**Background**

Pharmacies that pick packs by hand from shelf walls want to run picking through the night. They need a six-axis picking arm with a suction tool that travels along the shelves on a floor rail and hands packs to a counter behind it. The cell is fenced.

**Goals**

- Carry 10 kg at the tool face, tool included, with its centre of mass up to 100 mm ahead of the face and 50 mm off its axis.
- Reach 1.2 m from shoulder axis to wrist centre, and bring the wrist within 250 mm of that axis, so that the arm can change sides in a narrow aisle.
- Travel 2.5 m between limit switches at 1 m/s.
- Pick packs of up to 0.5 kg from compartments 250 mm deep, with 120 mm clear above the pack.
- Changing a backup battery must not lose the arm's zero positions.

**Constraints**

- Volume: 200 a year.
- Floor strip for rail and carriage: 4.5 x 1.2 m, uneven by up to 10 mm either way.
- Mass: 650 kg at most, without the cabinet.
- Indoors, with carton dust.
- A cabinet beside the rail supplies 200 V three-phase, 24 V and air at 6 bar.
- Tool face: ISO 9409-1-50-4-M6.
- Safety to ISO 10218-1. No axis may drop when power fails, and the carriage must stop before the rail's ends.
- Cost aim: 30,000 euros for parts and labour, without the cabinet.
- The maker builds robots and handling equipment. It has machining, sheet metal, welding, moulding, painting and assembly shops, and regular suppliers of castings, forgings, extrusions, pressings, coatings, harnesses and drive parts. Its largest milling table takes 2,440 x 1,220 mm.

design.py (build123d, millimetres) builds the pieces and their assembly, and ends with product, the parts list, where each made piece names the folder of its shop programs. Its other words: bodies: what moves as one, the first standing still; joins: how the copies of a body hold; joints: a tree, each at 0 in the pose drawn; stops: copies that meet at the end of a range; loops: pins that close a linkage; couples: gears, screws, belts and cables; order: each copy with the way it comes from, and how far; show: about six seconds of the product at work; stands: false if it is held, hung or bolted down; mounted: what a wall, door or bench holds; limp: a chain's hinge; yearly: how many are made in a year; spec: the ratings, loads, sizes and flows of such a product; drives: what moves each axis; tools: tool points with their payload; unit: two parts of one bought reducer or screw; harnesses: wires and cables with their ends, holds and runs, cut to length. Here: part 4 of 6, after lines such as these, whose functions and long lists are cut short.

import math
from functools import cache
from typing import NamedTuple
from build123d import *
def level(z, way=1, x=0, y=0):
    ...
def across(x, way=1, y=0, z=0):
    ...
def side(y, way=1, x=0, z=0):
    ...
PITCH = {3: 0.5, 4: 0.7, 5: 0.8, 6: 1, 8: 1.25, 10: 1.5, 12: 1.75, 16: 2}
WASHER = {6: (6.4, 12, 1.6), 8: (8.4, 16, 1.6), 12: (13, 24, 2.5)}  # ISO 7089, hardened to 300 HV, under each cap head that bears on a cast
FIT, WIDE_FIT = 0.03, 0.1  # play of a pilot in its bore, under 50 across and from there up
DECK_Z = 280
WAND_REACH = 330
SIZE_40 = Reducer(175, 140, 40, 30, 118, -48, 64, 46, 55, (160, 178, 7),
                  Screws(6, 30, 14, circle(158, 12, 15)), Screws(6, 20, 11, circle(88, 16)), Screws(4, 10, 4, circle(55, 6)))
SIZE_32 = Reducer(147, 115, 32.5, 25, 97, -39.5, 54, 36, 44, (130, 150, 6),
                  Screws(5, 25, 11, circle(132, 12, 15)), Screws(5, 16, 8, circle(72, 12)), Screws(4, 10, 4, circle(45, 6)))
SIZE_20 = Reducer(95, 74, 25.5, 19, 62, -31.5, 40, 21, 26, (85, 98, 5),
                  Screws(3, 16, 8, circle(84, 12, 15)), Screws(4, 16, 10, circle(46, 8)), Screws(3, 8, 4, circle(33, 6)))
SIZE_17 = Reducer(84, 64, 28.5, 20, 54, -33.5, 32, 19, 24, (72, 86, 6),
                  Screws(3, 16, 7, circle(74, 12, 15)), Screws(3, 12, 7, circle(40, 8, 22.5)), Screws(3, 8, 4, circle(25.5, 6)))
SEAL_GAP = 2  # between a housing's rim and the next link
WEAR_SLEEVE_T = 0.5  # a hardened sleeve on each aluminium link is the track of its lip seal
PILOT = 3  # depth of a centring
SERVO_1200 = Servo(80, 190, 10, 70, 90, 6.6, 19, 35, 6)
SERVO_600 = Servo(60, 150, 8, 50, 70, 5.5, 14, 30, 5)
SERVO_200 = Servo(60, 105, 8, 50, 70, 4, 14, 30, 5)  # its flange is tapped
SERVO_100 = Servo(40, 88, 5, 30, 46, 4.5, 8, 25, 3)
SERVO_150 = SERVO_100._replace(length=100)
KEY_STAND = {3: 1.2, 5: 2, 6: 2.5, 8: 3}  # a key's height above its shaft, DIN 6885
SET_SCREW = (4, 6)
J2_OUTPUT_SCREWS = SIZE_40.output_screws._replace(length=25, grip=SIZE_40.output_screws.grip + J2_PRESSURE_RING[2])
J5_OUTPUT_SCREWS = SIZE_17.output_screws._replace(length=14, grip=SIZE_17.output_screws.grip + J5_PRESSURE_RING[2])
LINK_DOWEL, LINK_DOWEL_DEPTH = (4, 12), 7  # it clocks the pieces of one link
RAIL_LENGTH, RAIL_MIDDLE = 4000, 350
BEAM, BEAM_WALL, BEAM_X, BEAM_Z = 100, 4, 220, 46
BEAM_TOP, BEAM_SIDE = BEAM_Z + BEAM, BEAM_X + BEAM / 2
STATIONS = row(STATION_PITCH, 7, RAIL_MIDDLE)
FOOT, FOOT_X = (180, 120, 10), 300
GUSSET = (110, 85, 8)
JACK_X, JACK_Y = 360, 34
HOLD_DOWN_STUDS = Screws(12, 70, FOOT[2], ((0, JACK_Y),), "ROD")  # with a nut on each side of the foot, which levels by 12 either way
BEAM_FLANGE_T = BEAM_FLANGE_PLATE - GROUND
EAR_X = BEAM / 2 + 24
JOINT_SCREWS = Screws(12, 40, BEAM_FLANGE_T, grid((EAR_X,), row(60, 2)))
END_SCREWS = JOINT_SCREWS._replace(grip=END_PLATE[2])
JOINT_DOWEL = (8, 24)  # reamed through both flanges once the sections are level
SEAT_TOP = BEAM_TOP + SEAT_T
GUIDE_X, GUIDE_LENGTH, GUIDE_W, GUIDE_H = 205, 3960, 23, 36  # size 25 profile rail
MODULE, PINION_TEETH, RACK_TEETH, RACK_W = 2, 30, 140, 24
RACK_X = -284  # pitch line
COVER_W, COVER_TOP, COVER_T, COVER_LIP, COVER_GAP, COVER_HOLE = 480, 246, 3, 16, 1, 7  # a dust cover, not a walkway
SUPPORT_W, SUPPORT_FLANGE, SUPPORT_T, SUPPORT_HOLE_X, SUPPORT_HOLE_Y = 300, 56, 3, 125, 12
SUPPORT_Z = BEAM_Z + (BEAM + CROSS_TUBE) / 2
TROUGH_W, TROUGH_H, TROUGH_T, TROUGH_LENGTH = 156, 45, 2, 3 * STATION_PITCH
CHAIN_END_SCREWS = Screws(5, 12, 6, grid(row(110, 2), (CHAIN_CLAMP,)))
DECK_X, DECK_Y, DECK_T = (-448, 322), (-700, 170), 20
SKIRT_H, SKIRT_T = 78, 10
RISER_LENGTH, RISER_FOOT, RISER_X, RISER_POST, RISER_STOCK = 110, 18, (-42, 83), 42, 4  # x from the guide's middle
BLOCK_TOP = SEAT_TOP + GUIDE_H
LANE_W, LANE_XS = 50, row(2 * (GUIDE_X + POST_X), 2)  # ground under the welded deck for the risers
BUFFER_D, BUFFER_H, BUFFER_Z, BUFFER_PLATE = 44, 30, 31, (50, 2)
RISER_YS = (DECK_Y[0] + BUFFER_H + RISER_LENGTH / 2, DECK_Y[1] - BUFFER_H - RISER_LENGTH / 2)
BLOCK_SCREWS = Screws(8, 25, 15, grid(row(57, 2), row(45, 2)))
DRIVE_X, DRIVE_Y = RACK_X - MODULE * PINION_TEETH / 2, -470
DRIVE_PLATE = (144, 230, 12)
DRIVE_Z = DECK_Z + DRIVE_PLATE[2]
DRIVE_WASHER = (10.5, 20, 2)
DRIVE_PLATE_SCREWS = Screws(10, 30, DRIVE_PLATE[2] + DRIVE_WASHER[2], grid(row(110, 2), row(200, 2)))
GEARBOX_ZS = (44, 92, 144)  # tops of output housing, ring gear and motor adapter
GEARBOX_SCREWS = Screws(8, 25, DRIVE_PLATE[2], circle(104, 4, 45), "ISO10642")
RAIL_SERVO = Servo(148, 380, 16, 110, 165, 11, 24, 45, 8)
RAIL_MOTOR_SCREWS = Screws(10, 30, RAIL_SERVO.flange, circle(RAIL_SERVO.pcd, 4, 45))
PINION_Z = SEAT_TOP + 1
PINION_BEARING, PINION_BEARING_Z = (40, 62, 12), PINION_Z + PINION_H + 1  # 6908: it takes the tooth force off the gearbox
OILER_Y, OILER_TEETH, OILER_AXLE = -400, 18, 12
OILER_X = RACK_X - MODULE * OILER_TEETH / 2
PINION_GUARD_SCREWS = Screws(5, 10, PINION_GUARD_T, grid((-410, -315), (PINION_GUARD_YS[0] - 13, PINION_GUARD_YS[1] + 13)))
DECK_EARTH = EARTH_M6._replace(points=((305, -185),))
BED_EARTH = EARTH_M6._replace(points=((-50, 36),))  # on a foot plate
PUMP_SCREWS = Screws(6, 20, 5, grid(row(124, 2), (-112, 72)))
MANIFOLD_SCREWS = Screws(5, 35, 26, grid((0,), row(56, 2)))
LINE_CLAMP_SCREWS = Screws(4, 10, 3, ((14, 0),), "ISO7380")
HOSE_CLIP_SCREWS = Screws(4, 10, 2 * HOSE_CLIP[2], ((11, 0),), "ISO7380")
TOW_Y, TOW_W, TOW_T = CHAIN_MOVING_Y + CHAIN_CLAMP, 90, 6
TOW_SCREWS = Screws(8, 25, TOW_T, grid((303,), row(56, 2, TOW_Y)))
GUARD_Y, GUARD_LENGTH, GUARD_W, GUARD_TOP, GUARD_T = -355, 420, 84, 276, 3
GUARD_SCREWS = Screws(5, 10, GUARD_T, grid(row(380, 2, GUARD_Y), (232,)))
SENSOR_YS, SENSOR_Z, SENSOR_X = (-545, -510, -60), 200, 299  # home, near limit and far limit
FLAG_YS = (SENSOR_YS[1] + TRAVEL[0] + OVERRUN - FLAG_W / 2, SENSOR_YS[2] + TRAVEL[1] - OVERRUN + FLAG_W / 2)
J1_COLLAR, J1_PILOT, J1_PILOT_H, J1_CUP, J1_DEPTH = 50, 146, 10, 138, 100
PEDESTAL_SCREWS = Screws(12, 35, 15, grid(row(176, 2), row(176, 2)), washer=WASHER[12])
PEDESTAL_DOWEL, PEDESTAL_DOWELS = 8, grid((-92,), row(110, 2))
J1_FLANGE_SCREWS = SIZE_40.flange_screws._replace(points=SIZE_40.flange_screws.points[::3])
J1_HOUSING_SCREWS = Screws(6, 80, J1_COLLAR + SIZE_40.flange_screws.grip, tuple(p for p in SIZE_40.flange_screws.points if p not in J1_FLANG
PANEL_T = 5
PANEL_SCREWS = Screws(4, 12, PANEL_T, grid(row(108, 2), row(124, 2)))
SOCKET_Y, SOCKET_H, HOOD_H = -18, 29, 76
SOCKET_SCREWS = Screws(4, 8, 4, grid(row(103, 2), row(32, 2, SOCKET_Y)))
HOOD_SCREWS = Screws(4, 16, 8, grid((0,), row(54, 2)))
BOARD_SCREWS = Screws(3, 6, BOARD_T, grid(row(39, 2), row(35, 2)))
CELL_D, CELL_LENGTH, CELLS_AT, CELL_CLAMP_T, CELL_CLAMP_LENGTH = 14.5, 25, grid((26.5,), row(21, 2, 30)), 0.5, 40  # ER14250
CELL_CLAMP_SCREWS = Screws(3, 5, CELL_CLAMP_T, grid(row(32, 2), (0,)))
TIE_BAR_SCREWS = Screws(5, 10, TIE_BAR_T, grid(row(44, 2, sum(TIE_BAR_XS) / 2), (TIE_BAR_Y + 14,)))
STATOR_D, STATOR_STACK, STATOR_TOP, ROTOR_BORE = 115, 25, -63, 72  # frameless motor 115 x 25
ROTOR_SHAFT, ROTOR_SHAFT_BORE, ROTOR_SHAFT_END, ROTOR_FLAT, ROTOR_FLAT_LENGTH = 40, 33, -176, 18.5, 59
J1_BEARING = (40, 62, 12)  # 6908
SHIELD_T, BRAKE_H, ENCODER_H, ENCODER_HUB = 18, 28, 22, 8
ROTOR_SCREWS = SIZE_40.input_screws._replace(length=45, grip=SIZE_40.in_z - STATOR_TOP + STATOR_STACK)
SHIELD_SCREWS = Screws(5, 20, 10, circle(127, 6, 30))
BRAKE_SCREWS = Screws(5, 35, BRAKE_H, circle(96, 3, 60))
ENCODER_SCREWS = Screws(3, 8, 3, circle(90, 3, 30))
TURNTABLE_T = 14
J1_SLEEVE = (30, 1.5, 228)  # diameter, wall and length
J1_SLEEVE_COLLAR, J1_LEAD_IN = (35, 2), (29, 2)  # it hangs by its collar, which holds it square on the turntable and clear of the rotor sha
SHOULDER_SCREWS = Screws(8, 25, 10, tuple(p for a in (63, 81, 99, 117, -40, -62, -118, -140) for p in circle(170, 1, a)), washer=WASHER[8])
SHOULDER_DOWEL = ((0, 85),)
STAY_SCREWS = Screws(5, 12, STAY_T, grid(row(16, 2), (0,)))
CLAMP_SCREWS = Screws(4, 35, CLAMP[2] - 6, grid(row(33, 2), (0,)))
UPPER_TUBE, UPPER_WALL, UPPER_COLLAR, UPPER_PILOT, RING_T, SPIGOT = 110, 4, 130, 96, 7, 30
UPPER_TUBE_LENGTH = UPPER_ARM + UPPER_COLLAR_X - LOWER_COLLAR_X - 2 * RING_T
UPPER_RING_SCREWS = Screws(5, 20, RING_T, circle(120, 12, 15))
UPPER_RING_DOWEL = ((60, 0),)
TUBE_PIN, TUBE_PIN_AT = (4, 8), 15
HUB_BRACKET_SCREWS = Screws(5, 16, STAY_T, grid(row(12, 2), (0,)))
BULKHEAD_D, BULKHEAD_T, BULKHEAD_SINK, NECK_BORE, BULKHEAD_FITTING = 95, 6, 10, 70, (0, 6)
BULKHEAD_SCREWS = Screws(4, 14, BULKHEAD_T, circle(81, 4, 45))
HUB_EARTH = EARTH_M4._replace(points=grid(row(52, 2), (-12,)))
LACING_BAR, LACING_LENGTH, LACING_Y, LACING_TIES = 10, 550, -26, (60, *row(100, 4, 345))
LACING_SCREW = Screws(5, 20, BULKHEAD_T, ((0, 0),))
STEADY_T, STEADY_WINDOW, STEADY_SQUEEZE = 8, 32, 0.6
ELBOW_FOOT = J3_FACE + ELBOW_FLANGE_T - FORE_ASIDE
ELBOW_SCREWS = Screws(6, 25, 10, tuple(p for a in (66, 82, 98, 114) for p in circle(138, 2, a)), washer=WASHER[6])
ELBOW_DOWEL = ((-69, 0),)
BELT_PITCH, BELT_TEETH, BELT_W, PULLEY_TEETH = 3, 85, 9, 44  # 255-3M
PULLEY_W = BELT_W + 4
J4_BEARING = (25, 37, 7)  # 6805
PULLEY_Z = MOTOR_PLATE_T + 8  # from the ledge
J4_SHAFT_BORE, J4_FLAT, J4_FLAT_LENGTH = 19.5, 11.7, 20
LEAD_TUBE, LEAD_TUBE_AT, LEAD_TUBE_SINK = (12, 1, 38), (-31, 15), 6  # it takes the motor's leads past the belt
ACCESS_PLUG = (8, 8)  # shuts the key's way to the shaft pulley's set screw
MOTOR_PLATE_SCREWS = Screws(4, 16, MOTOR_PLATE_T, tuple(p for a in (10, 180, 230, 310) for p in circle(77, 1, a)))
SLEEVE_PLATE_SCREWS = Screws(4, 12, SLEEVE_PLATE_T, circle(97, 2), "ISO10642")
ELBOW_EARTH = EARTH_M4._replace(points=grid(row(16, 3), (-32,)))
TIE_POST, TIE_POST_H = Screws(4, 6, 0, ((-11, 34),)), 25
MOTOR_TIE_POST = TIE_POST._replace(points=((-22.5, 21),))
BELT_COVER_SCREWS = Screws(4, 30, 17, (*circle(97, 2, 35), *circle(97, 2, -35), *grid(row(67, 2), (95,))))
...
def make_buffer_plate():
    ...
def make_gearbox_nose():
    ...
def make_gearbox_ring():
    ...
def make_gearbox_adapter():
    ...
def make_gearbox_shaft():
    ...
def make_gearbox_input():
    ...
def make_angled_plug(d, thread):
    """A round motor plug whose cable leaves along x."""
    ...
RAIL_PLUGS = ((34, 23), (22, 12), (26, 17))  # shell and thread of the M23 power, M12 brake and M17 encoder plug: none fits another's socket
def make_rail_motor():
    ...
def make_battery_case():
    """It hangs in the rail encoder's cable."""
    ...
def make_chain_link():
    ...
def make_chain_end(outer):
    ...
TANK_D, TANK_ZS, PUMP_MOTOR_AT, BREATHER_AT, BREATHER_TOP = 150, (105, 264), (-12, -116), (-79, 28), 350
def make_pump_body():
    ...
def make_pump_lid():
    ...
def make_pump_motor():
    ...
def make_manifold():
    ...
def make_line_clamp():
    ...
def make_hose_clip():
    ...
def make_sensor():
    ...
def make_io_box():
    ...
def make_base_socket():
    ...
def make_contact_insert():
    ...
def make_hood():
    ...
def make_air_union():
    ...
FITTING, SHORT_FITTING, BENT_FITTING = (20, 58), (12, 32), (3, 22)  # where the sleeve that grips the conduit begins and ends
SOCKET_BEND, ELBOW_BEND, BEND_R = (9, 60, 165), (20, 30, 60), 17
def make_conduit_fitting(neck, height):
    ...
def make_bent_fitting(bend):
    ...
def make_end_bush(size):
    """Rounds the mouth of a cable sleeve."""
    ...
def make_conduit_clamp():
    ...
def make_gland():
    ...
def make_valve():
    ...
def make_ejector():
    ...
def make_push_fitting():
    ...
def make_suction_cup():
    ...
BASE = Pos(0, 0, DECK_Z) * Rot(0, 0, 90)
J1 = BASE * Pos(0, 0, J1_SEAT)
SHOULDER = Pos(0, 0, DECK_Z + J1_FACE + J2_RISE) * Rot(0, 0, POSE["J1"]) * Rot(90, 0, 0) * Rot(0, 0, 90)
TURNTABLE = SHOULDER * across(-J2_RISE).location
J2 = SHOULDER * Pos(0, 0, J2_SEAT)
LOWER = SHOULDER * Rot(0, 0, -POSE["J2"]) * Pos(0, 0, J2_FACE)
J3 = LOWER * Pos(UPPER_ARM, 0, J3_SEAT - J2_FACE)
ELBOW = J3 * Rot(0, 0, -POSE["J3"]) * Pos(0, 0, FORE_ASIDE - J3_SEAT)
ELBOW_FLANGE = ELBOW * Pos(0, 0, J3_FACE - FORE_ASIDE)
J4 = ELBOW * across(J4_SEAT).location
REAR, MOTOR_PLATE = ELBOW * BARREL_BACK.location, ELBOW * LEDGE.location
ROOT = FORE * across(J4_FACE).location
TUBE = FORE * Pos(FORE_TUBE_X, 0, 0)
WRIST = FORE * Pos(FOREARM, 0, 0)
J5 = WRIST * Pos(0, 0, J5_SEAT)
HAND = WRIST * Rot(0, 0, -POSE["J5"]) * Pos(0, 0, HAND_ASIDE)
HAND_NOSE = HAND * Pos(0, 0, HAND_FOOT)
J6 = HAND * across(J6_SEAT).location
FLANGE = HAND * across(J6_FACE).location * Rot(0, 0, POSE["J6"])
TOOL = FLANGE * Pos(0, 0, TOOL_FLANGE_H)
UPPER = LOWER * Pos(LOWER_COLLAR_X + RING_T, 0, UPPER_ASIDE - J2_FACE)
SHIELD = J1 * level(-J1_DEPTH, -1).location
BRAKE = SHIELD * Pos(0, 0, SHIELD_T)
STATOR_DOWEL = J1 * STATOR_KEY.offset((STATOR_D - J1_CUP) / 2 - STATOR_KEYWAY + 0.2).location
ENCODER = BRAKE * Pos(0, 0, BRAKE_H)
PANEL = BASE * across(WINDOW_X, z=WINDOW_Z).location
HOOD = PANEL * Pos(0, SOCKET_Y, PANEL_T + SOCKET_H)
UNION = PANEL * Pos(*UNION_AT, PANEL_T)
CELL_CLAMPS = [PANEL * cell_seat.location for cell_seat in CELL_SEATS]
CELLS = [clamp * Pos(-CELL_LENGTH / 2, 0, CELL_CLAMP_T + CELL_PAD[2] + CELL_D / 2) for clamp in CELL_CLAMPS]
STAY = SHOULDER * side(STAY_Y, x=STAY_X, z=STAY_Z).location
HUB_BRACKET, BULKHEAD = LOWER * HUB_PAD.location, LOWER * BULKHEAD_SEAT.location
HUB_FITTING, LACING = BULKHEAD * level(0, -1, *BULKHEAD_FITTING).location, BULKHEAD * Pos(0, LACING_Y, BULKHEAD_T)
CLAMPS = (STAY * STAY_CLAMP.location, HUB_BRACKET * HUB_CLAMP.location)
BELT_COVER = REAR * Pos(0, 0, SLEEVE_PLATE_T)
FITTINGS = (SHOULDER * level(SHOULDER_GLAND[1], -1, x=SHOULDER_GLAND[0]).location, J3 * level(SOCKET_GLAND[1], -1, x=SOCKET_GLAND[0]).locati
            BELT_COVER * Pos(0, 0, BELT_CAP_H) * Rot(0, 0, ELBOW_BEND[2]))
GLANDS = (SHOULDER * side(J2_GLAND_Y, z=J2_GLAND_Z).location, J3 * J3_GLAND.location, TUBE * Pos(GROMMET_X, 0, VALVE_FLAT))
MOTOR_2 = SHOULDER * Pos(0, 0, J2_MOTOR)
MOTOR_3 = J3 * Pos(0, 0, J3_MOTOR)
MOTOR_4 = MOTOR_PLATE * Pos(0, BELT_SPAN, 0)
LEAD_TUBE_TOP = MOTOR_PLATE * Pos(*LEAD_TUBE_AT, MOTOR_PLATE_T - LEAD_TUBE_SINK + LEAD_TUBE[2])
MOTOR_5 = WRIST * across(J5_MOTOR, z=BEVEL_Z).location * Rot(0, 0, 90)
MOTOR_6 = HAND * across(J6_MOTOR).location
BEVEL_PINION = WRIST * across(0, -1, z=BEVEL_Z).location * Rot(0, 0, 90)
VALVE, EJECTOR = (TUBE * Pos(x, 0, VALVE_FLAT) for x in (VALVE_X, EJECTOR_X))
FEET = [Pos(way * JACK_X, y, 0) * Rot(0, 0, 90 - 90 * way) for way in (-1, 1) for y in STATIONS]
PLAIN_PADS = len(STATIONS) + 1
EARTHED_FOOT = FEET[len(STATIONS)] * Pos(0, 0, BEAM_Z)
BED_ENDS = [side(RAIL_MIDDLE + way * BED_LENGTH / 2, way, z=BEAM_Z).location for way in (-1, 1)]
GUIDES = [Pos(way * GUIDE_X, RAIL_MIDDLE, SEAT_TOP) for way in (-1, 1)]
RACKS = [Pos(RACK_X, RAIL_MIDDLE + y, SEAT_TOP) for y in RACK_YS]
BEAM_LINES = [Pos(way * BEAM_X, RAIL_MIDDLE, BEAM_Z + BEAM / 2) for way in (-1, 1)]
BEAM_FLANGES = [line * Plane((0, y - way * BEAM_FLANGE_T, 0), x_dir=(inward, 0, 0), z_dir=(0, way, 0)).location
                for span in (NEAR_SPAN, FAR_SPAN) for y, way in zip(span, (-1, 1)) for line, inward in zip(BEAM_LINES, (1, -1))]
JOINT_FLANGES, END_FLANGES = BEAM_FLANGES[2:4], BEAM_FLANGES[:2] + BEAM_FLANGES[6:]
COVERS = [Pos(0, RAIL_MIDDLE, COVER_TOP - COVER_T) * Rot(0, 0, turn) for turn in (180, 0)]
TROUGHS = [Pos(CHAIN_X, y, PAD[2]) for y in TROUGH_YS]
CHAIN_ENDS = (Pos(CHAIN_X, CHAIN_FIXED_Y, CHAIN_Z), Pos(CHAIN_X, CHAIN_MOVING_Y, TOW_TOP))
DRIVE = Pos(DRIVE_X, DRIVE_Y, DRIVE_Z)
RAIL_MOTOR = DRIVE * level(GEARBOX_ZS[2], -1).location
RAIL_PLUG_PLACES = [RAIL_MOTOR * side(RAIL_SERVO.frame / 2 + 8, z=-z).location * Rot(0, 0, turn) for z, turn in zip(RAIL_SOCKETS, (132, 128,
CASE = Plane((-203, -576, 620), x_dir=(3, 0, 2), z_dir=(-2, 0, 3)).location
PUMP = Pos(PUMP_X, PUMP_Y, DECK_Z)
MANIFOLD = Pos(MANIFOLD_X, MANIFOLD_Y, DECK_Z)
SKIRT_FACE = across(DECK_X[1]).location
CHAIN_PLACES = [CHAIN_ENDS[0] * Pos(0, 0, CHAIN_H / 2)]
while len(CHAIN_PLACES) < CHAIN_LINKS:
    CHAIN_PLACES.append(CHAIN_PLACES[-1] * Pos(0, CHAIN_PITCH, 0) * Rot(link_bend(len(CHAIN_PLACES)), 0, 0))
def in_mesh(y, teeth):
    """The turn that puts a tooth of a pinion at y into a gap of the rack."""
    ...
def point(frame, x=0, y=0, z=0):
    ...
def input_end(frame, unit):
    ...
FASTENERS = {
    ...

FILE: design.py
    "Oiler screw": ("carriage", OILER_SCREW, [level(DECK_Z - DECK_T - OILER_DROP, -1, OILER_X, OILER_Y).location]),
    "Pinion guard screw": ("carriage", from_below(PINION_GUARD_SCREWS), [level(DECK_Z - DECK_T, -1).location]),
    "Deck earth screw": ("carriage", DECK_EARTH, [Pos(0, 0, DECK_Z)]),
    "Bed earth screw": ("frame", BED_EARTH, [EARTHED_FOOT]),
    "Pump screw": ("carriage", PUMP_SCREWS, [PUMP]),
    "Manifold screw": ("carriage", MANIFOLD_SCREWS, [MANIFOLD]),
    "Line clamp screw": ("carriage", LINE_CLAMP_SCREWS, DECK_CLAMPS + SKIRT_CLAMPS),
    "Hose clip screw": ("carriage", HOSE_CLIP_SCREWS, [HOSE_CLIP_PLACE]),
    "Tow screw": ("carriage", TOW_SCREWS, [Pos(0, 0, DECK_Z)]),
    "Guard screw": ("carriage", GUARD_SCREWS, [SKIRT_FACE]),
    "IO box screw": ("carriage", IO_BOX_SCREWS, [SKIRT_FACE]),
    "Pedestal screw": ("carriage", PEDESTAL_SCREWS, [BASE]),
    "Panel screw": ("carriage", PANEL_SCREWS, [PANEL]),
    "Socket screw": ("carriage", SOCKET_SCREWS, [PANEL * Pos(0, 0, PANEL_T)]),
    "Hood screw": ("carriage", HOOD_SCREWS, [HOOD]),
    "Board screw": ("carriage", BOARD_SCREWS, [PANEL * BOARD_SEAT.location]),
    "Cell clamp screw": ("carriage", CELL_CLAMP_SCREWS, CELL_CLAMPS),
    "Tie bar screw": ("carriage", TIE_BAR_SCREWS, [BASE]),
    "J1 housing screw": ("carriage", J1_HOUSING_SCREWS, [J1 * Pos(0, 0, -J1_COLLAR)]),
    "J1 flange screw": ("carriage", J1_FLANGE_SCREWS, [J1]),
    "Shield screw": ("carriage", SHIELD_SCREWS, [SHIELD]),
    "Brake screw": ("carriage", BRAKE_SCREWS, [BRAKE]),
    "Encoder screw": ("carriage", ENCODER_SCREWS, [ENCODER]),
    "J1 input screw": ("J1 rotor", ROTOR_SCREWS, [input_end(J1, SIZE_40)]),
    "J1 output screw": ("shoulder", SIZE_40.output_screws, [TURNTABLE]),
    "Shoulder screw": ("shoulder", SHOULDER_SCREWS, [TURNTABLE * Pos(0, 0, TURNTABLE_T)]),
    "J2 flange screw": ("shoulder", SIZE_40.flange_screws, [J2]),
    "J2 motor screw": ("shoulder", J2_MOTOR_SCREWS, [MOTOR_2 * Rot(180, 0, 0)]),
    "Stay screw": ("shoulder", STAY_SCREWS, [STAY]),
    "Stay clamp screw": ("shoulder", CLAMP_SCREWS, CLAMPS[:1]),
    "J2 input screw": ("J2 rotor", SIZE_40.input_screws, [input_end(J2, SIZE_40)]),
    "J2 output screw": ("upper arm", J2_OUTPUT_SCREWS, [LOWER]),
    "Hub earth screw": ("upper arm", HUB_EARTH, [BULKHEAD * Pos(0, 0, BULKHEAD_T)]),
    "Bulkhead screw": ("upper arm", BULKHEAD_SCREWS, [BULKHEAD]),
    "Lacing bar screw": ("upper arm", LACING_SCREW, [LACING * Rot(180, 0, 0)]),
    "Hub bracket screw": ("upper arm", HUB_BRACKET_SCREWS, [HUB_BRACKET]),
    "Hub clamp screw": ("upper arm", CLAMP_SCREWS, CLAMPS[1:]),
    "Upper ring screw": ("upper arm", UPPER_RING_SCREWS, [LOWER * LOWER_COLLAR.location, J3 * UPPER_COLLAR_FACE.location]),
    "J3 flange screw": ("upper arm", SIZE_32.flange_screws, [J3]),
    "J3 motor screw": ("upper arm", J3_MOTOR_SCREWS, [MOTOR_3 * Rot(180, 0, 0)]),
    "J3 input screw": ("J3 rotor", SIZE_32.input_screws, [input_end(J3, SIZE_32)]),
    "J3 output screw": ("elbow", SIZE_32.output_screws, [ELBOW_FLANGE]),
    "Elbow screw": ("elbow", ELBOW_SCREWS, [ELBOW * Pos(0, 0, ELBOW_FOOT)]),
    "J4 flange screw": ("elbow", SIZE_20.flange_screws, [J4]),
    "Motor plate screw": ("elbow", MOTOR_PLATE_SCREWS, [MOTOR_PLATE]),
    "Sleeve plate screw": ("elbow", SLEEVE_PLATE_SCREWS, [REAR]),
    "Elbow earth screw": ("elbow", ELBOW_EARTH, [BELT_COVER]),
    "J4 motor screw": ("elbow", J4_MOTOR_SCREWS, [MOTOR_4]),
    "Belt cover screw": ("elbow", BELT_COVER_SCREWS, [BELT_COVER]),
    "J4 input screw": ("J4 input", SIZE_20.input_screws, [input_end(J4, SIZE_20)]),
    "J4 output screw": ("forearm", SIZE_20.output_screws, [ROOT]),
    "Wrist ring screw": ("forearm", WRIST_RING_SCREWS, [WRIST * WRIST_COLLAR.location]),
    "Valve screw": ("forearm", VALVE_SCREWS, [VALVE, EJECTOR]),
    "J5 flange screw": ("forearm", SIZE_17.flange_screws, [J5]),
    "J5 motor screw": ("forearm", SMALL_MOTOR_SCREWS, [WRIST * J5_MOTOR_FACE.location]),
    "Wrist earth screw": ("forearm", WRIST_EARTH, [WRIST * J5_MOTOR_FACE.location]),
    "Vent screw": ("forearm", GEAR_VENT, [WRIST * GEAR_WALL.location]),
    "Wrist cap screw": ("forearm", WRIST_CAP_SCREWS, [WRIST * level(WRIST_BACK, -1).location]),
    "J5 input screw": ("J5 input", SIZE_17.input_screws, [input_end(J5, SIZE_17)]),
    "J5 output screw": ("hand", J5_OUTPUT_SCREWS, [HAND_NOSE]),
    "Hand earth screw": ("hand", HAND_EARTH, [HAND * across(J6_MOTOR, -1).location]),
    "J6 flange screw": ("hand", SIZE_17.flange_screws, [J6]),
    "J6 motor screw": ("hand", SMALL_MOTOR_SCREWS, [HAND * across(J6_MOTOR, -1).location]),
    "Hand cap screw": ("hand", HAND_CAP_SCREWS, [HAND * Pos(0, 0, HAND_SIDE)]),
    "Hand lid screw": ("hand", HAND_LID_SCREWS, [HAND * across(HAND_TOP, -1).location]),
    "J6 input screw": ("J6 rotor", SIZE_17.input_screws, [input_end(J6, SIZE_17)]),
    "J6 output screw": ("tool", SIZE_17.output_screws, [FLANGE]),
    "Wand screw": ("tool", WAND_SCREWS, [TOOL]),
}


def screw_places(name):
    _, screws, faces = FASTENERS[name]
    return [face * Pos(x, y, screws.grip + screws.washer[2]) for face in faces for x, y in screws.points]


def fitted(name):
    screws = FASTENERS[name][1]
    return [place * make_screw(screws.kind, screws.m, screws.length) for place in screw_places(name)]


WASHERS = {name.replace("screw", "washer"): name for name, (_, screws, _) in FASTENERS.items() if screws.washer[2]}


def washers(name):
    size = FASTENERS[WASHERS[name]][1].washer
    washer = make_ring(*size)
    return [place * Pos(0, 0, -size[2]) * washer for place in screw_places(WASHERS[name])]


SLEEVES = {"J1": (TURNTABLE * Pos(0, 0, TURNTABLE_T + PILOT + J1_SLEEVE_COLLAR[1]), J1_SLEEVE), "J4": (ROOT * Pos(0, 0, SIZE_20.output_screws.grip), J4_SLEEVE),
           "J5": (HAND_NOSE * Pos(0, 0, SIZE_17.output_screws.grip + J5_COLLAR[1]), J5_SLEEVE)}


def end_bushes(joint):
    place, size = SLEEVES[joint]
    return [place * mouth.location * make_end_bush(size) for mouth in (level(0), level(-size[2], -1))]


TUBE_PINS = [tube * side(way * (d / 2 - TUBE_PIN[1] - 0.1), way, x=x).location for tube, d, length in ((UPPER, UPPER_TUBE, UPPER_TUBE_LENGTH), (TUBE, FORE_TUBE, FORE_TUBE_LENGTH))
             for x in (TUBE_PIN_AT, length - TUBE_PIN_AT) for way in (-1, 1)]
BUFFERS = [side(y + way * RISER_LENGTH / 2, way, x=x, z=BLOCK_TOP + BUFFER_Z).location for x in LANE_XS for y, way in zip(RISER_YS, (-1, 1))]
SET_SCREWS = [hub * plane.offset(tip + SET_SCREW[1]).location for hub, plane, tip in (
    (MOTOR_PLATE * Pos(0, 0, PULLEY_Z), PULLEY_SET_SCREW, J4_FLAT), (MOTOR_4 * Pos(0, 0, PULLEY_Z), PULLEY_SET_SCREW, SERVO_200.shaft / 2 + KEY_STAND[SERVO_200.key]),
    (BEVEL_PINION, BEVEL_SET_SCREW, SERVO_150.shaft / 2 + KEY_STAND[SERVO_150.key]), (ENCODER, ENCODER_SET_SCREW, ROTOR_FLAT))]
LINK_DOWELS = [face * Pos(*points[0], -LINK_DOWEL[1] / 2) for face, points in (
    (TURNTABLE * Pos(0, 0, TURNTABLE_T), SHOULDER_DOWEL), (LOWER * LOWER_COLLAR.location, UPPER_RING_DOWEL), (J3 * UPPER_COLLAR_FACE.location, UPPER_RING_DOWEL),
    (ELBOW * Pos(0, 0, ELBOW_FOOT), ELBOW_DOWEL), (WRIST * WRIST_COLLAR.location, WRIST_RING_DOWEL))]

if __name__ == "__main__":
    near_beam, far_beam, beam_flange = make_near_beam(), make_far_beam(), make_beam_flange()
    near_guide_seat, far_guide_seat = make_near_guide_seat(), make_far_guide_seat()
    cross_tube = make_cross_tube()
    end_plate = make_end_plate()
    foot_plate = make_foot_plate()
    gusset = make_gusset()
    floor_pad = make_floor_pad()
    trough_pad = make_trough_pad()
    cover_support = make_cover_support()
    tread_cover = make_tread_cover()
    chain_trough = make_chain_trough()
    limit_flag = make_limit_flag()
    guide_rail = make_guide_rail()
    rack = make_rack()
    chain_link = make_chain_link()
    guide_block = make_guide_block()
    riser = make_riser()
    buffer, buffer_plate = make_buffer(), make_buffer_plate()
    sensor = make_sensor()
    standoff, tie_post = make_standoff(), make_tie_post()
    line_clamp = make_line_clamp()
    cell_clamp = make_cell_clamp()
    cell_pad = make_cell_pad()
    conduit_clamp = make_conduit_clamp()
    gland = make_gland()
    upper_ring = make_upper_ring()
    set_screw = make_screw("ISO4026", *SET_SCREW)
    drive_washer = make_ring(*DRIVE_WASHER)
    jack_nut, stud_nut, sensor_nut, small_nut = make_nut(16, 24, 14.8), make_nut(12, 18, 10.8), make_nut(12, 18, 6), make_nut(5, 8, 4.7)
    pedestal_dowel, tube_pin, cell = make_ring(0, PEDESTAL_DOWEL, 24), make_ring(0, *TUBE_PIN), make_ring(0, CELL_D, CELL_LENGTH)
    stud, joint_dowel = make_screw("ROD", HOLD_DOWN_STUDS.m, HOLD_DOWN_STUDS.length), make_ring(0, *JOINT_DOWEL)
    link_dowel = make_ring(0, *LINK_DOWEL)
    assembly = Compound(children=[
        *[place * near_beam for place in BEAM_LINES],  # Near beam
        *[place * far_beam for place in BEAM_LINES],  # Far beam
        *[Pos(0, y, BEAM_Z + BEAM / 2) * cross_tube for y in STATIONS],  # Cross tube
        *[place * beam_flange for place in BEAM_FLANGES],  # Beam flange
        *[place * near_guide_seat for place in GUIDES],  # Near guide seat
        *[place * far_guide_seat for place in GUIDES],  # Far guide seat
        Pos(RACK_X, RAIL_MIDDLE, SEAT_TOP) * make_near_rack_seat(),  # Near rack seat-1
        Pos(RACK_X, RAIL_MIDDLE, SEAT_TOP) * make_far_rack_seat(),  # Far rack seat-1
        *[place * Pos(EAR_X, 0, BEAM_FLANGE_T - JOINT_DOWEL[1] / 2) * joint_dowel for place in JOINT_FLANGES],  # Joint dowel
        *[place * level(0, -1, x, y).location * stud_nut for place in JOINT_FLANGES for x, y in JOINT_SCREWS.points],  # Joint nut
        *[place * level(0, -1, x, y).location * stud_nut for place in END_FLANGES for x, y in END_SCREWS.points],  # End plate nut
        *[place * end_plate for place in BED_ENDS],  # End plate
        *[place * Pos(0, 0, BEAM_Z - FOOT[2]) * foot_plate for place in FEET],  # Foot plate
        *[place * side(GUSSET[2] / 2, -1, x=BEAM_SIDE - JACK_X, z=BEAM_Z).location * gusset for place in FEET],  # Gusset
        *[place * floor_pad for place in FEET[:PLAIN_PADS]],  # Floor pad
        *[place * trough_pad for place in FEET[PLAIN_PADS:]],  # Trough pad
        *[place * Pos(0, -JACK_Y, BEAM_Z) * jack_nut for place in FEET],  # Jack nut
        *[place * level(BEAM_Z - FOOT[2], -1, y=JACK_Y).location * stud_nut for place in FEET],  # Back nut
        *[place * Pos(0, JACK_Y, HOLD_DOWN_STUDS.length + 1) * stud for place in FEET],  # Hold-down screw
        *[place * Pos(0, JACK_Y, BEAM_Z) * stud_nut for place in FEET],  # Hold-down nut
        *[Pos(0, y, SUPPORT_Z) * cover_support for y in STATIONS],  # Cover support
        *[place * level(-COVER_T - SUPPORT_T, -1).location * small_nut for place in screw_places("Cover screw")],  # Cover nut

        *[place * tread_cover for place in COVERS],  # Tread cover
        *[place * chain_trough for place in TROUGHS],  # Chain trough
        *[Pos(BEAM_SIDE, y, 0) * limit_flag for y in FLAG_YS],  # Limit flag
        *[place * guide_rail for place in GUIDES],  # Guide rail
        *[place * rack for place in RACKS],  # Rack
        *[place * chain_link for place in CHAIN_PLACES],  # Energy chain link
        CHAIN_ENDS[0] * make_chain_end(False),  # Fixed chain end-1
        CHAIN_ENDS[1] * make_chain_end(True),  # Moving chain end-1
        *[CHAIN_ENDS[0] * level(-TROUGH_T, -1, x, y).location * small_nut for x, y in CHAIN_END_SCREWS.points],  # Chain end nut
        *[place * Pos(0, 0, -GUIDE_H) * guide_block for place in RISERS],  # Guide block
        *[place * riser for place in RISERS],  # Riser
        *[place * buffer for place in BUFFERS],  # Buffer
        *[place * buffer_plate for place in BUFFERS],  # Buffer plate
        Pos(0, 0, DECK_Z) * make_deck(),  # Deck-1
        across(DECK_X[0], y=SKIRT_Y, z=SKIRT_Z).location * make_left_skirt(),  # Left skirt-1
        SKIRT_FACE * Pos(SKIRT_Y, SKIRT_Z, -SKIRT_T) * make_right_skirt(),  # Right skirt-1
        DRIVE * Pos(0, 0, -DRIVE_PLATE[2]) * make_drive_plate(),  # Drive plate-1
        DRIVE * make_pinion_quill(),  # Pinion quill-1
        Pos(DRIVE_X, DRIVE_Y, PINION_BEARING_Z) * make_bearing_ring(PINION_BEARING, True),  # Pinion bearing outer ring-1
        Pos(DRIVE_X, DRIVE_Y, PINION_BEARING_Z) * make_bearing_ring(PINION_BEARING, False),  # Pinion bearing inner ring-1
        *[DRIVE * Pos(x, y, 0) * drive_washer for x, y in DRIVE_PLATE_SCREWS.points],  # Drive washer
        Pos(0, 0, DECK_Z - DECK_T) * make_pinion_guard(),  # Pinion guard-1
        DRIVE * make_gearbox_nose(),  # Gearbox nose-1
        DRIVE * make_gearbox_ring(),  # Gearbox ring-1
        DRIVE * make_gearbox_adapter(),  # Gearbox adapter-1
        DRIVE * in_mesh(DRIVE_Y, PINION_TEETH) * make_gearbox_shaft(),  # Gearbox shaft-1
        DRIVE * make_gearbox_input(),  # Gearbox input-1
        RAIL_MOTOR * make_rail_motor(),  # Rail motor-1
        RAIL_MOTOR * make_servo_shaft(RAIL_SERVO),  # Rail motor shaft-1
        RAIL_PLUG_PLACES[0] * make_angled_plug(*RAIL_PLUGS[0]),  # Power plug-1
        RAIL_PLUG_PLACES[1] * make_angled_plug(*RAIL_PLUGS[1]),  # Brake plug-1
        RAIL_PLUG_PLACES[2] * make_angled_plug(*RAIL_PLUGS[2]),  # Signal plug-1
        CASE * make_battery_case(),  # Battery case-1
        Pos(DRIVE_X, DRIVE_Y, PINION_Z) * in_mesh(DRIVE_Y, PINION_TEETH) * make_pinion(),  # Pinion-1
        Pos(DRIVE_X, DRIVE_Y, PINION_Z - 3) * make_ring(10.5, 40, 3),  # Pinion washer-1
        Pos(OILER_X, OILER_Y, DECK_Z - DECK_T) * make_oiler_axle(),  # Oiler axle-1
        Pos(OILER_X, OILER_Y, SEAT_TOP + 2.1) * in_mesh(OILER_Y, OILER_TEETH) * make_felt_pinion(),  # Felt pinion-1
        Pos(OILER_X, OILER_Y, DECK_Z - DECK_T - OILER_DROP - OILER_SCREW.grip) * make_ring(6.4, 18, OILER_SCREW.grip),  # Oiler washer-1
        PUMP * make_pump_body(),  # Pump body-1
        PUMP * Pos(0, 0, TANK_ZS[0]) * make_ring(TANK_D - 8, TANK_D, TANK_ZS[1] - TANK_ZS[0]),  # Pump reservoir-1
        PUMP * make_pump_lid(),  # Pump lid-1
        PUMP * Pos(*PUMP_MOTOR_AT, TANK_ZS[0]) * make_pump_motor(),  # Pump motor-1
        MANIFOLD * make_manifold(),  # Grease manifold-1
        *[place * line_clamp for place in DECK_CLAMPS + SKIRT_CLAMPS],  # Line clamp
        HOSE_CLIP_PLACE * make_hose_clip(),  # Hose clip-1
        Pos(DECK_X[1], TOW_Y, DECK_Z) * make_tow_bracket(),  # Tow bracket-1
        Pos(DECK_X[1], GUARD_Y, GUARD_TOP) * make_cable_guard(),  # Cable guard-1
        SKIRT_FACE * Pos(IO_BOX_Y, IO_BOX_Z, 0) * make_io_box(),  # IO box-1
        *[across(SENSOR_X, y=y, z=SENSOR_Z).location * sensor for y in SENSOR_YS],  # Proximity sensor
        *[SKIRT_FACE * Pos(y, SENSOR_Z, 0) * sensor_nut for y in SENSOR_YS],  # Sensor nut
        BASE * make_pedestal(),  # Pedestal-1
        *[BASE * Pos(x, y, -14) * pedestal_dowel for x, y in PEDESTAL_DOWELS],  # Pedestal dowel
        PANEL * make_connector_plate(),  # Connector plate-1
        PANEL * Pos(0, SOCKET_Y, PANEL_T) * make_base_socket(),  # Base socket-1
        PANEL * Pos(0, SOCKET_Y, PANEL_T) * make_contact_insert(),  # Contact insert-1
        HOOD * make_hood(),  # Hood-1
        UNION * make_air_union(),  # Air union-1
        PANEL * BOARD_SEAT.location * make_battery_board(),  # Battery board-1
        *[PANEL * BOARD_SEAT.location * Pos(x, y, 0) * standoff for x, y in BOARD_SCREWS.points],  # Standoff
        *[place * across(0).location * cell for place in CELLS],  # Cell
        *[place * cell_clamp for place in CELL_CLAMPS],  # Cell clamp
        *[place * Pos(0, 0, CELL_CLAMP_T) * cell_pad for place in CELL_CLAMPS],  # Cell pad
        BASE * make_tie_bar(),  # Tie bar-1
        J1 * make_j1_housing(),  # J1 housing-1
        J1 * make_reducer_housing(SIZE_40),  # J1 reducer-1
        TURNTABLE * make_reducer_output(SIZE_40),  # J1 reducer output-1
        J1 * make_wave_generator(SIZE_40),  # J1 wave generator-1
        J1 * make_lip_seal(SIZE_40),  # J1 seal-1
        J1 * Pos(0, 0, STATOR_TOP) * make_stator(),  # J1 stator-1
        J1 * Pos(0, 0, STATOR_TOP - STATOR_STACK) * make_ring(ROTOR_BORE, 85.8, STATOR_STACK),  # J1 rotor-1
        J1 * Pos(0, 0, SIZE_40.in_z) * make_j1_rotor_shaft(),  # J1 rotor shaft-1
        SHIELD * make_j1_end_shield(),  # J1 end shield-1
        SHIELD * Pos(0, 0, 1 + J1_BEARING[2]) * make_wave_washer(),  # Wave washer-1
        STATOR_DOWEL * link_dowel,  # Stator dowel-1
        SHIELD * Pos(0, 0, 1) * make_bearing_ring(J1_BEARING, True),  # J1 bearing outer ring-1
        SHIELD * Pos(0, 0, 1) * make_bearing_ring(J1_BEARING, False),  # J1 bearing inner ring-1
        BRAKE * make_brake(),  # J1 brake-1
        BRAKE * make_disc_hub(BRAKE_H),  # J1 brake disc-1
        ENCODER * make_encoder(),  # J1 encoder-1
        ENCODER * make_encoder_disc(),  # J1 encoder disc-1
        TURNTABLE * make_turntable(),  # Turntable-1
        TURNTABLE * make_wear_sleeve(SIZE_40),  # J1 wear sleeve-1
        SLEEVES["J1"][0] * make_j1_sleeve(),  # J1 sleeve-1
        *end_bushes("J1"),  # J1 end bush
        SHOULDER * make_shoulder(),  # Shoulder-1
        J2 * make_reducer_housing(SIZE_40),  # J2 reducer-1
        LOWER * make_reducer_output(SIZE_40),  # J2 reducer output-1
        J2 * make_wave_generator(SIZE_40),  # J2 wave generator-1
        J2 * make_lip_seal(SIZE_40),  # J2 seal-1
        MOTOR_2 * make_servo(SERVO_1200, J2_SOCKETS),  # J2 motor-1
        MOTOR_2 * make_servo_shaft(SERVO_1200),  # J2 motor shaft-1
        J2 * Pos(0, 0, SIZE_40.in_z) * make_j2_hub(),  # J2 hub-1
        STAY * make_conduit_stay(),  # Conduit stay-1
        *[place * conduit_clamp for place in CLAMPS],  # Conduit clamp
        FITTINGS[0] * make_conduit_fitting(*FITTING),  # Conduit fitting-1
        FITTINGS[1] * make_bent_fitting(SOCKET_BEND),  # Socket fitting-1
        FITTINGS[2] * make_bent_fitting(ELBOW_BEND),  # Elbow fitting-1
        *[place * gland for place in GLANDS],  # Gland
        LOWER * make_lower_socket(),  # Lower socket-1
        LOWER * make_wear_sleeve(SIZE_40),  # J2 wear sleeve-1
        HUB_BRACKET * make_hub_bracket(),  # Hub bracket-1
        BULKHEAD * make_hub_bulkhead(),  # Hub bulkhead-1
        HUB_FITTING * make_conduit_fitting(*SHORT_FITTING),  # Hub fitting-1
        LACING * make_lacing_bar(),  # Lacing bar-1
        BULKHEAD * Pos(0, 0, LACING_LENGTH - STEADY_T) * make_bar_steady(),  # Bar steady-1
        LOWER * Pos(0, 0, SIZE_40.output_screws.grip) * make_j2_pressure_ring(),  # J2 pressure ring-1
        LOWER * LOWER_COLLAR.location * upper_ring,  # Upper ring-1
        J3 * UPPER_COLLAR_FACE.location * upper_ring,  # Upper ring-2
        UPPER * make_upper_tube(),  # Upper tube-1
        *[place * tube_pin for place in TUBE_PINS],  # Tube pin
        *[place * link_dowel for place in LINK_DOWELS],  # Link dowel
        J3 * make_upper_socket(),  # Upper socket-1
        J3 * make_reducer_housing(SIZE_32),  # J3 reducer-1
        ELBOW_FLANGE * make_reducer_output(SIZE_32),  # J3 reducer output-1
        J3 * make_wave_generator(SIZE_32),  # J3 wave generator-1
        J3 * make_lip_seal(SIZE_32),  # J3 seal-1
        MOTOR_3 * Rot(0, 0, 180) * make_servo(SERVO_600, J3_SOCKETS),  # J3 motor-1
        MOTOR_3 * make_servo_shaft(SERVO_600),  # J3 motor shaft-1
        J3 * Pos(0, 0, SIZE_32.in_z) * make_j3_hub(),  # J3 hub-1
        ELBOW_FLANGE * make_elbow_flange(),  # Elbow flange-1
        ELBOW_FLANGE * make_wear_sleeve(SIZE_32),  # J3 wear sleeve-1
        ELBOW * make_elbow_housing(),  # Elbow housing-1
        J4 * make_reducer_housing(SIZE_20),  # J4 reducer-1
        ROOT * make_reducer_output(SIZE_20),  # J4 reducer output-1
        J4 * make_wave_generator(SIZE_20),  # J4 wave generator-1
        J4 * make_lip_seal(SIZE_20),  # J4 seal-1
        J4 * Pos(0, 0, SIZE_20.in_z) * Rot(0, 0, 180) * make_j4_shaft(),  # J4 shaft-1
        MOTOR_PLATE * make_motor_plate(),  # Motor plate-1
        MOTOR_PLATE * Pos(0, 0, 1) * make_bearing_ring(J4_BEARING, True),  # J4 bearing outer ring-1
        MOTOR_PLATE * Pos(0, 0, 1) * make_bearing_ring(J4_BEARING, False),  # J4 bearing inner ring-1
        MOTOR_4 * make_servo(SERVO_200),  # J4 motor-1
        MOTOR_4 * make_servo_shaft(SERVO_200),  # J4 motor shaft-1
        MOTOR_4 * Pos(0, 0, PULLEY_Z) * make_pulley(SERVO_200.shaft, SERVO_200.key),  # Motor pulley-1
        MOTOR_PLATE * Pos(0, 0, PULLEY_Z) * make_pulley(J4_BEARING[0] + FIT),  # Shaft pulley-1
        MOTOR_PLATE * Pos(0, 0, PULLEY_Z + (PULLEY_W - BELT_W) / 2) * make_belt(),  # Belt-1
        BELT_COVER * make_belt_cover(),  # Belt cover-1
        REAR * make_sleeve_plate(),  # Sleeve plate-1
        BELT_COVER * Pos(*TIE_POST.points[0]) * tie_post,  # Tie post-1
        MOTOR_PLATE * level(0, -1, *MOTOR_TIE_POST.points[0]).location * tie_post,  # Tie post-2
        ELBOW * ACCESS.offset(-0.5).location * make_screw("ISO4026", *ACCESS_PLUG),  # Access plug-1
        *[place * set_screw for place in SET_SCREWS],  # Set screw
        ROOT * make_forearm_root(),  # Forearm root-1
        ROOT * make_wear_sleeve(SIZE_20),  # J4 wear sleeve-1
        SLEEVES["J4"][0] * make_j4_sleeve(),  # J4 sleeve-1
        *end_bushes("J4"),  # J4 end bush
        BELT_COVER * make_sleeve_bearing(),  # Sleeve bearing-1
        LEAD_TUBE_TOP * make_lead_tube(),  # Lead tube-1
        LEAD_TUBE_TOP * make_end_bush(LEAD_TUBE),  # Lead bush-1
        TUBE * make_forearm_tube(),  # Forearm tube-1
        VALVE * make_valve(),  # Valve-1
        EJECTOR * make_ejector(),  # Ejector-1
        WRIST * WRIST_COLLAR.location * make_wrist_ring(),  # Wrist ring-1
        WRIST * make_wrist_housing(),  # Wrist housing-1
        WRIST * level(WRIST_BACK, -1).location * make_wrist_cap(),  # Wrist cap-1
        J5 * make_reducer_housing(SIZE_17),  # J5 reducer-1
        HAND_NOSE * make_reducer_output(SIZE_17),  # J5 reducer output-1
        J5 * make_wave_generator(SIZE_17),  # J5 wave generator-1
        J5 * make_lip_seal(SIZE_17),  # J5 seal-1
        MOTOR_5 * make_servo(SERVO_150, headers=J5_HEADERS),  # J5 motor-1
        MOTOR_5 * make_servo_shaft(SERVO_150),  # J5 motor shaft-1
        BEVEL_PINION * make_bevel_pinion(),  # Bevel pinion-1
        WRIST * Pos(0, 0, BEVEL_Z) * make_bevel_gear(),  # Bevel gear-1
        BEVEL_PINION * Pos(0, 0, J5_SHAFT_END - PINION_SHIM[2]) * make_ring(*PINION_SHIM),  # Pinion shim-1
        J5 * Pos(0, 0, SIZE_17.in_z - GEAR_SHIM[2]) * make_gear_shim(),  # Gear shim-1
        WRIST * Pos(0, 0, GEAR_WALL_Z) * make_seal_carrier(),  # Seal carrier-1
        WRIST * GEAR_WALL.location * make_gear_seal(),  # Gear seal-1
        WRIST * GEAR_WALL.location * Pos(*GEAR_NIPPLE.points[0]) * make_grease_nipple(),  # Grease nipple-1
        HAND * make_hand_housing(),  # Hand housing-1
        HAND_NOSE * make_wear_sleeve(SIZE_17),  # J5 wear sleeve-1
        SLEEVES["J5"][0] * make_j5_sleeve(),  # J5 sleeve-1
        HAND_NOSE * Pos(0, 0, SIZE_17.output_screws.grip) * make_j5_pressure_ring(),  # J5 pressure ring-1
        *end_bushes("J5"),  # J5 end bush
        HAND * Pos(0, 0, HAND_SIDE) * make_hand_cap(),  # Hand cap-1
        HAND * across(HAND_TOP, -1).location * make_hand_lid(),  # Hand lid-1
        J6 * make_reducer_housing(SIZE_17),  # J6 reducer-1
        FLANGE * make_reducer_output(SIZE_17),  # J6 reducer output-1
        J6 * make_wave_generator(SIZE_17),  # J6 wave generator-1
        J6 * make_lip_seal(SIZE_17),  # J6 seal-1
        MOTOR_6 * make_servo(SERVO_100, headers=J6_HEADERS),  # J6 motor-1
        MOTOR_6 * make_servo_shaft(SERVO_100),  # J6 motor shaft-1
        J6 * Pos(0, 0, SIZE_17.in_z) * make_j6_hub(),  # J6 hub-1
        FLANGE * make_tool_flange(),  # Tool flange-1
        TOOL * Pos(TOOL_PCD / 2, 0, -6) * make_ring(0, TOOL_DOWEL, 12),  # Tool dowel-1
        TOOL * make_wand(),  # Wand-1
        TOOL * level(0, -1, x=WAND_REACH).location * make_push_fitting(),  # Push fitting-1
        TOOL * Pos(WAND_REACH, 0, WAND_T) * make_suction_cup(),  # Suction cup-1
        *fitted("Jack screw"),  # Jack screw
        *fitted("Joint screw"),  # Joint screw
        *fitted("Guide screw"),  # Guide screw
        *fitted("Rack screw"),  # Rack screw
        *fitted("End plate screw"),  # End plate screw
        *fitted("Cover screw"),  # Cover screw
        *fitted("Trough screw"),  # Trough screw
        *fitted("Flag screw"),  # Flag screw
        *fitted("Fixed end screw"),  # Fixed end screw
        *fitted("Moving end screw"),  # Moving end screw
        *fitted("Block screw"),  # Block screw
        *fitted("Deck screw"),  # Deck screw
        *fitted("Drive plate screw"),  # Drive plate screw
        *fitted("Gearbox screw"),  # Gearbox screw
        *fitted("Rail motor screw"),  # Rail motor screw
        *fitted("Pinion screw"),  # Pinion screw
        *fitted("Oiler screw"),  # Oiler screw
        *fitted("Pinion guard screw"),  # Pinion guard screw
        *fitted("Deck earth screw"),  # Deck earth screw
        *fitted("Bed earth screw"),  # Bed earth screw
        *fitted("Pump screw"),  # Pump screw
        *fitted("Manifold screw"),  # Manifold screw
        *fitted("Line clamp screw"),  # Line clamp screw
        *fitted("Hose clip screw"),  # Hose clip screw
        *fitted("Tow screw"),  # Tow screw
        *fitted("Guard screw"),  # Guard screw
        *fitted("IO box screw"),  # IO box screw
        *fitted("Pedestal screw"),  # Pedestal screw
        *fitted("Panel screw"),  # Panel screw
        *fitted("Socket screw"),  # Socket screw
        *fitted("Hood screw"),  # Hood screw
        *fitted("Board screw"),  # Board screw
        *fitted("Cell clamp screw"),  # Cell clamp screw
        *fitted("Tie bar screw"),  # Tie bar screw
        *fitted("J1 housing screw"),  # J1 housing screw
        *fitted("J1 flange screw"),  # J1 flange screw
        *fitted("Shield screw"),  # Shield screw
        *fitted("Brake screw"),  # Brake screw
        *fitted("Encoder screw"),  # Encoder screw
        *fitted("J1 input screw"),  # J1 input screw
        *fitted("J1 output screw"),  # J1 output screw
        *fitted("Shoulder screw"),  # Shoulder screw
        *fitted("J2 flange screw"),  # J2 flange screw
        *fitted("J2 motor screw"),  # J2 motor screw
        *fitted("Stay screw"),  # Stay screw
        *fitted("Stay clamp screw"),  # Stay clamp screw
        *fitted("J2 input screw"),  # J2 input screw
        *fitted("J2 output screw"),  # J2 output screw
        *fitted("Hub earth screw"),  # Hub earth screw
        *fitted("Bulkhead screw"),  # Bulkhead screw
        *fitted("Lacing bar screw"),  # Lacing bar screw
        *fitted("Hub bracket screw"),  # Hub bracket screw
        *fitted("Hub clamp screw"),  # Hub clamp screw
        *fitted("Upper ring screw"),  # Upper ring screw
        *fitted("J3 flange screw"),  # J3 flange screw
        *fitted("J3 motor screw"),  # J3 motor screw
        *fitted("J3 input screw"),  # J3 input screw
        *fitted("J3 output screw"),  # J3 output screw
        *fitted("Elbow screw"),  # Elbow screw
        *fitted("J4 flange screw"),  # J4 flange screw
        *fitted("Motor plate screw"),  # Motor plate screw
        *fitted("Sleeve plate screw"),  # Sleeve plate screw
        *fitted("Elbow earth screw"),  # Elbow earth screw
        *fitted("J4 motor screw"),  # J4 motor screw
        *fitted("Belt cover screw"),  # Belt cover screw
        *fitted("J4 input screw"),  # J4 input screw
        *fitted("J4 output screw"),  # J4 output screw
        *fitted("Wrist ring screw"),  # Wrist ring screw
        *fitted("Valve screw"),  # Valve screw
        *fitted("J5 flange screw"),  # J5 flange screw
        *fitted("J5 motor screw"),  # J5 motor screw
        *fitted("Wrist earth screw"),  # Wrist earth screw
        *fitted("Vent screw"),  # Vent screw
        *fitted("Wrist cap screw"),  # Wrist cap screw
        *fitted("J5 input screw"),  # J5 input screw
        *fitted("J5 output screw"),  # J5 output screw
        *fitted("Hand earth screw"),  # Hand earth screw
        *fitted("J6 flange screw"),  # J6 flange screw
        *fitted("J6 motor screw"),  # J6 motor screw
        *fitted("Hand cap screw"),  # Hand cap screw
        *fitted("Hand lid screw"),  # Hand lid screw
        *fitted("J6 input screw"),  # J6 input screw
        *fitted("J6 output screw"),  # J6 output screw
        *fitted("Wand screw"),  # Wand screw
        *washers("Pedestal washer"),  # Pedestal washer
        *washers("Shoulder washer"),  # Shoulder washer
        *washers("Elbow washer"),  # Elbow washer
        *washers("Bed earth washer"),  # Bed earth washer
        *washers("Deck earth washer"),  # Deck earth washer
        *washers("Hub earth washer"),  # Hub earth washer
        *washers("Elbow earth washer"),  # Elbow earth washer
        *washers("Wrist earth washer"),  # Wrist earth washer
        *washers("Hand earth washer"),  # Hand earth washer
    ])


# ---------------------------------------------------------------- parts list

# Large plates and sheets and the machined housings are not tumbled: their cut edges are broken 0.3 by hand before they are coated or fitted
STEEL, SHEET, CAST, ALLOY, EXTRUDED, SHAFTING = "mild steel S235", "steel DC01", "aluminium A356", "aluminium 6061-T6", "aluminium 6063-T6", "alloy steel 42CrMo4"
RED, BLACK, GREY, BLUE, WHITE, SILVER = "#e0302f paint", "#17181a paint", "#3a3b3e paint", "#0b84cf paint", "#ecebe4 paint", "#dfe2e4 paint"


def made(material, finish, *names):
    return {name: {"folder": name.lower().replace(" ", "_"), "material": material, "finish": finish} for name in names}


def bought(what, material, finish, grams, threads=None):
    return {"bought": what, "material": material, "finish": finish, "grams": grams, **({"threads": threads} if threads else {})}


def threads(m, z0, z1, points=((0, 0),), male=False, pitch=None, plane=Plane.XY):
    return [{"male": male, "d": m, "pitch": pitch or PITCH[m], "from": point(plane.location, x, y, z0), "to": point(plane.location, x, y, z1)} for x, y in points]


def reducer(joint, unit, size, grams):
    what, (d, od, width), out, into = f"strain wave reducer with crossed roller bearing, hollow unit {size}, {RATIOS[joint]} to 1", unit.seal, unit.output_screws, unit.input_screws
    return {f"{joint} reducer": bought(what, "alloy steel", "grey steel", grams[0]),
            f"{joint} reducer output": bought(what, "bearing steel", "bright steel", grams[1], threads(out.m, 0, -thread_depth(out), out.points)),
            f"{joint} wave generator": bought(what, "alloy steel", "bright steel", grams[2], threads(into.m, unit.in_z, unit.in_z + input_depth(unit), into.points)),
            f"{joint} seal": bought(f"shaft seal {d} x {od} x {width}", "rubber NBR", "black rubber", d // 5)}


def bearing(place, number, grams):
    return {f"{place} bearing {ring} ring": bought(f"ball bearing {number}-2RS", "bearing steel", "bright steel", g) for ring, g in zip(("outer", "inner"), grams)}


def servo(axis, rating, grams, top_speed=6000):
    what = f"AC servo motor {rating}, 3000 rpm rated, {top_speed} rpm at most, shaft seal, 24 V brake, multi-turn absolute encoder"
    return {f"{axis} motor": bought(what, "aluminium", "#222326 paint", grams[0]), f"{axis} motor shaft": bought(what, "steel", "bright steel", grams[1])}


def washer_of(screws):
    if screws.washer == WASHER.get(screws.m):
        return {"bought": f"ISO7089 M{screws.m}"}
    return bought("serrated conical safety lock washer M{}, {} x {} x {}".format(screws.m, *screws.washer), "spring steel", "zinc steel", round(screws.m ** 2 / 150, 2))


RATIOS = {"J1": 120, "J2": 160, "J3": 120, "J4": 100, "J5": 100, "J6": 80}
SKIRTS = {"J1": ("Turntable", SIZE_40), "J2": ("Lower socket", SIZE_40), "J3": ("Elbow flange", SIZE_32), "J4": ("Forearm root", SIZE_20), "J5": ("Hand housing", SIZE_17)}
GUIDE, GEARBOX = "profile rail and carriage 25, flanged, 3960 long, 26.5 kN", "planetary gearbox 120, 10 to 1, long keyed shaft"
CHAIN, GREASE_PUMP, CONNECTOR = "energy chain 38 x 100, R125, 57 links, with end brackets", "electric grease pump 24 V 30 W, 2 litres", "heavy-duty bulkhead housing 16B, 72 crimp contacts of 250 V 10 A and earth"
BUFFER = "polyurethane buffer 44 x 30 on a steel plate, M8 stud"
FRAMELESS, HOLLOW_BRAKE = "frameless torque motor 115 x 25, bore 72, 750 W, 200 V", "spring-applied brake 5 N m, 24 V, hollow bore 39"
HOLLOW_ENCODER, BEVELS = "multi-turn absolute encoder, 17 bit, hollow bore 39", "bevel gear pair, module 1, 36 and 45 teeth, hardened and lapped"
PIECES = {
    **made(STEEL, GREY, "Near beam", "Far beam", "Cross tube", "Beam flange", "Near guide seat", "Far guide seat", "Near rack seat", "Far rack seat",
           "Foot plate", "Gusset", "Floor pad", "Trough pad", "Cover support"),
    **made("steel C45", GREY, "End plate"),
    **made("steel C45", "blackened steel", "Pinion quill", "J2 pressure ring", "J5 pressure ring"),
    **made("aluminium 5052-H32", BLUE, "Tread cover"),
    **made("galvanised steel DX51D", "zinc steel", "Chain trough", "Limit flag", "Tie bar"),
    **made("ductile iron", BLACK, "Riser"),

    **made(STEEL, BLACK, "Deck", "Left skirt", "Right skirt", "Drive plate", "Conduit stay", "Connector plate"),
    **made(STEEL, WHITE, "Tow bracket", "Cable guard"),
    **made(SHEET, BLACK, "Pinion guard"),
    **made("stainless steel 304", "stainless steel", "Hub bracket", "Cell clamp", "Gear shim"),
    **made(CAST, BLACK, "Pedestal"),
    **made(ALLOY, BLACK, "J1 housing"),
    **made(CAST, RED, "Shoulder", "Lower socket", "Upper socket", "Elbow housing", "Wrist housing", "Hand housing"),
    **made(ALLOY, RED, "Turntable", "Upper ring", "Elbow flange", "Sleeve plate", "Belt cover", "Forearm root", "Wrist ring", "Wrist cap", "Hand cap", "Hand lid"),
    **made(EXTRUDED, SILVER, "Upper tube", "Forearm tube"),
    **made(EXTRUDED, "aluminium", "J1 sleeve", "J4 sleeve", "J5 sleeve", "Lead tube", "Lacing bar"),
    **made(ALLOY, "aluminium", "J1 end shield", "Hub bulkhead", "Motor plate", "Wand"),
    **made(SHAFTING, "blackened steel", "J1 rotor shaft", "J2 hub", "J3 hub", "J4 shaft", "J6 hub", "Tool flange", "Oiler axle"),
    **made("FR4", "green", "Battery board"),
    **made("phosphor bronze", "bronze", "Seal carrier"),
    **made("rubber EPDM", "black rubber", "Bar steady"),
    **reducer("J1", SIZE_40, "40", (5236, 1540, 660)), **reducer("J2", SIZE_40, "40, high torque", (5236, 1540, 660)), **reducer("J3", SIZE_32, "32, high torque", (3060, 900, 400)),
    **reducer("J4", SIZE_20, "20", (938, 276, 120)), **reducer("J5", SIZE_17, "17, high torque", (680, 200, 120)), **reducer("J6", SIZE_17, "17", (680, 200, 120)),
    **{f"{joint} wear sleeve": bought(f"shaft wear sleeve {unit.seal[0] - 2 * WEAR_SLEEVE_T:g} x {unit.seal[0]} x {unit.seal[2] + SEAL_GAP}, hardened and plunge ground",
                                      "stainless steel", "ground steel", unit.seal[0] // 9) for joint, (_, unit) in SKIRTS.items()},
    **servo("Rail", "150 frame, 200 V, 1.5 kW", (15000, 5000), 4500), **servo("J2", "80 frame, 200 V, 1.2 kW", (3050, 1050), 4500), **servo("J3", "60 frame, 200 V, 600 W", (1550, 450)),
    **servo("J4", "60 frame, 200 V, 200 W", (900, 300)), **servo("J5", "40 frame, 200 V, 150 W", (560, 140)), **servo("J6", "40 frame, 200 V, 100 W", (470, 110)),
    "J1 stator": bought(FRAMELESS, "electrical steel", "copper", 900), "J1 rotor": bought(FRAMELESS, "steel", "grey steel", 300),
    "J1 brake": bought(HOLLOW_BRAKE, "steel", "zinc steel", 1100, threads(3, BRAKE_H, BRAKE_H - 6, ENCODER_SCREWS.points)), "J1 brake disc": bought(HOLLOW_BRAKE, "steel", "grey steel", 180),
    "J1 encoder": bought(HOLLOW_ENCODER, "aluminium", "black plastic", 130), "J1 encoder disc": bought(HOLLOW_ENCODER, "aluminium", "aluminium", 60, threads(4, 24, ROTOR_FLAT, plane=ENCODER_SET_SCREW)),
    "Wave washer": bought("wave spring washer for a 62 mm bearing, 61.6 x 52.3 x 0.7, 120 N", "spring steel", "blackened steel", 5),
    **bearing("Pinion", 6908, (70, 45)), **bearing("J1", 6908, (70, 45)), **bearing("J4", 6805, (13, 9)),
    "Motor pulley": bought("timing pulley 3M, 44 teeth, two flanges, keyed bore 14", "aluminium", "aluminium", 55, threads(4, PULLEY_HUB_D / 2, 9, plane=PULLEY_SET_SCREW)),
    "Shaft pulley": bought("timing pulley 3M, 44 teeth, one flange, bore 25", "aluminium", "aluminium", 38, threads(4, PULLEY_HUB_D / 2, J4_FLAT, plane=PULLEY_SET_SCREW)),
    "Belt": bought("timing belt 255-3M-9", "rubber", "black rubber", 6),
    "Bevel gear": bought(BEVELS, "alloy steel", "grey steel", 40),
    "Bevel pinion": bought(BEVELS, "alloy steel", "grey steel", 60, threads(4, BEVEL_HUB / 2, 5, plane=BEVEL_SET_SCREW)),
    "Pinion shim": bought("shim ring DIN 988, 4 x 8 x 0.3", "steel", "bright steel", 0.1), "Gear seal": bought("shaft seal 16 x 24 x 4", "rubber NBR", "black rubber", 2),
    "Grease nipple": bought("cone-head grease nipple M6 x 1", "steel", "zinc steel", 3, threads(GEAR_NIPPLE.m, 0, -5.5, male=True)),
    "Guide rail": bought(GUIDE, "bearing steel", "ground steel", 12700),
    "Guide block": bought(GUIDE, "bearing steel", "ground steel", 590, threads(8, GUIDE_H, GUIDE_H - 14, BLOCK_SCREWS.points)),
    "Rack": bought("gear rack, module 2, 24 x 24, 140 teeth, hardened and ground, ends cut for joining", "steel C45", "blackened steel", 4000),
    "Pinion": bought("spur pinion, module 2, 30 teeth, hardened and ground, keyed bore 30", "alloy steel", "ground steel", 570),
    "Felt pinion": bought("felt lubricating pinion, module 2, 18 teeth, bore 12", "felt", "white felt", 10),
    "Pinion washer": bought("shaft end washer 10.5 x 40 x 3", "steel", "zinc steel", 28), "Oiler washer": bought("large washer ISO 7093, 6.4 x 18", "steel", "zinc steel", 3),
    "Gearbox nose": bought(GEARBOX, "aluminium", "#b9a896 paint", 1900, threads(8, 0, 14, GEARBOX_SCREWS.points)), "Gearbox ring": bought(GEARBOX, "steel", BLACK, 2200),
    "Gearbox adapter": bought(GEARBOX, "aluminium", "#b9a896 paint", 2000, threads(10, GEARBOX_ZS[2], GEARBOX_ZS[2] - 20, RAIL_MOTOR_SCREWS.points)),
    "Gearbox shaft": bought(GEARBOX, "alloy steel", "bright steel", 2400, threads(10, PINION_Z + 1 - DRIVE_Z, PINION_Z + 25 - DRIVE_Z)),
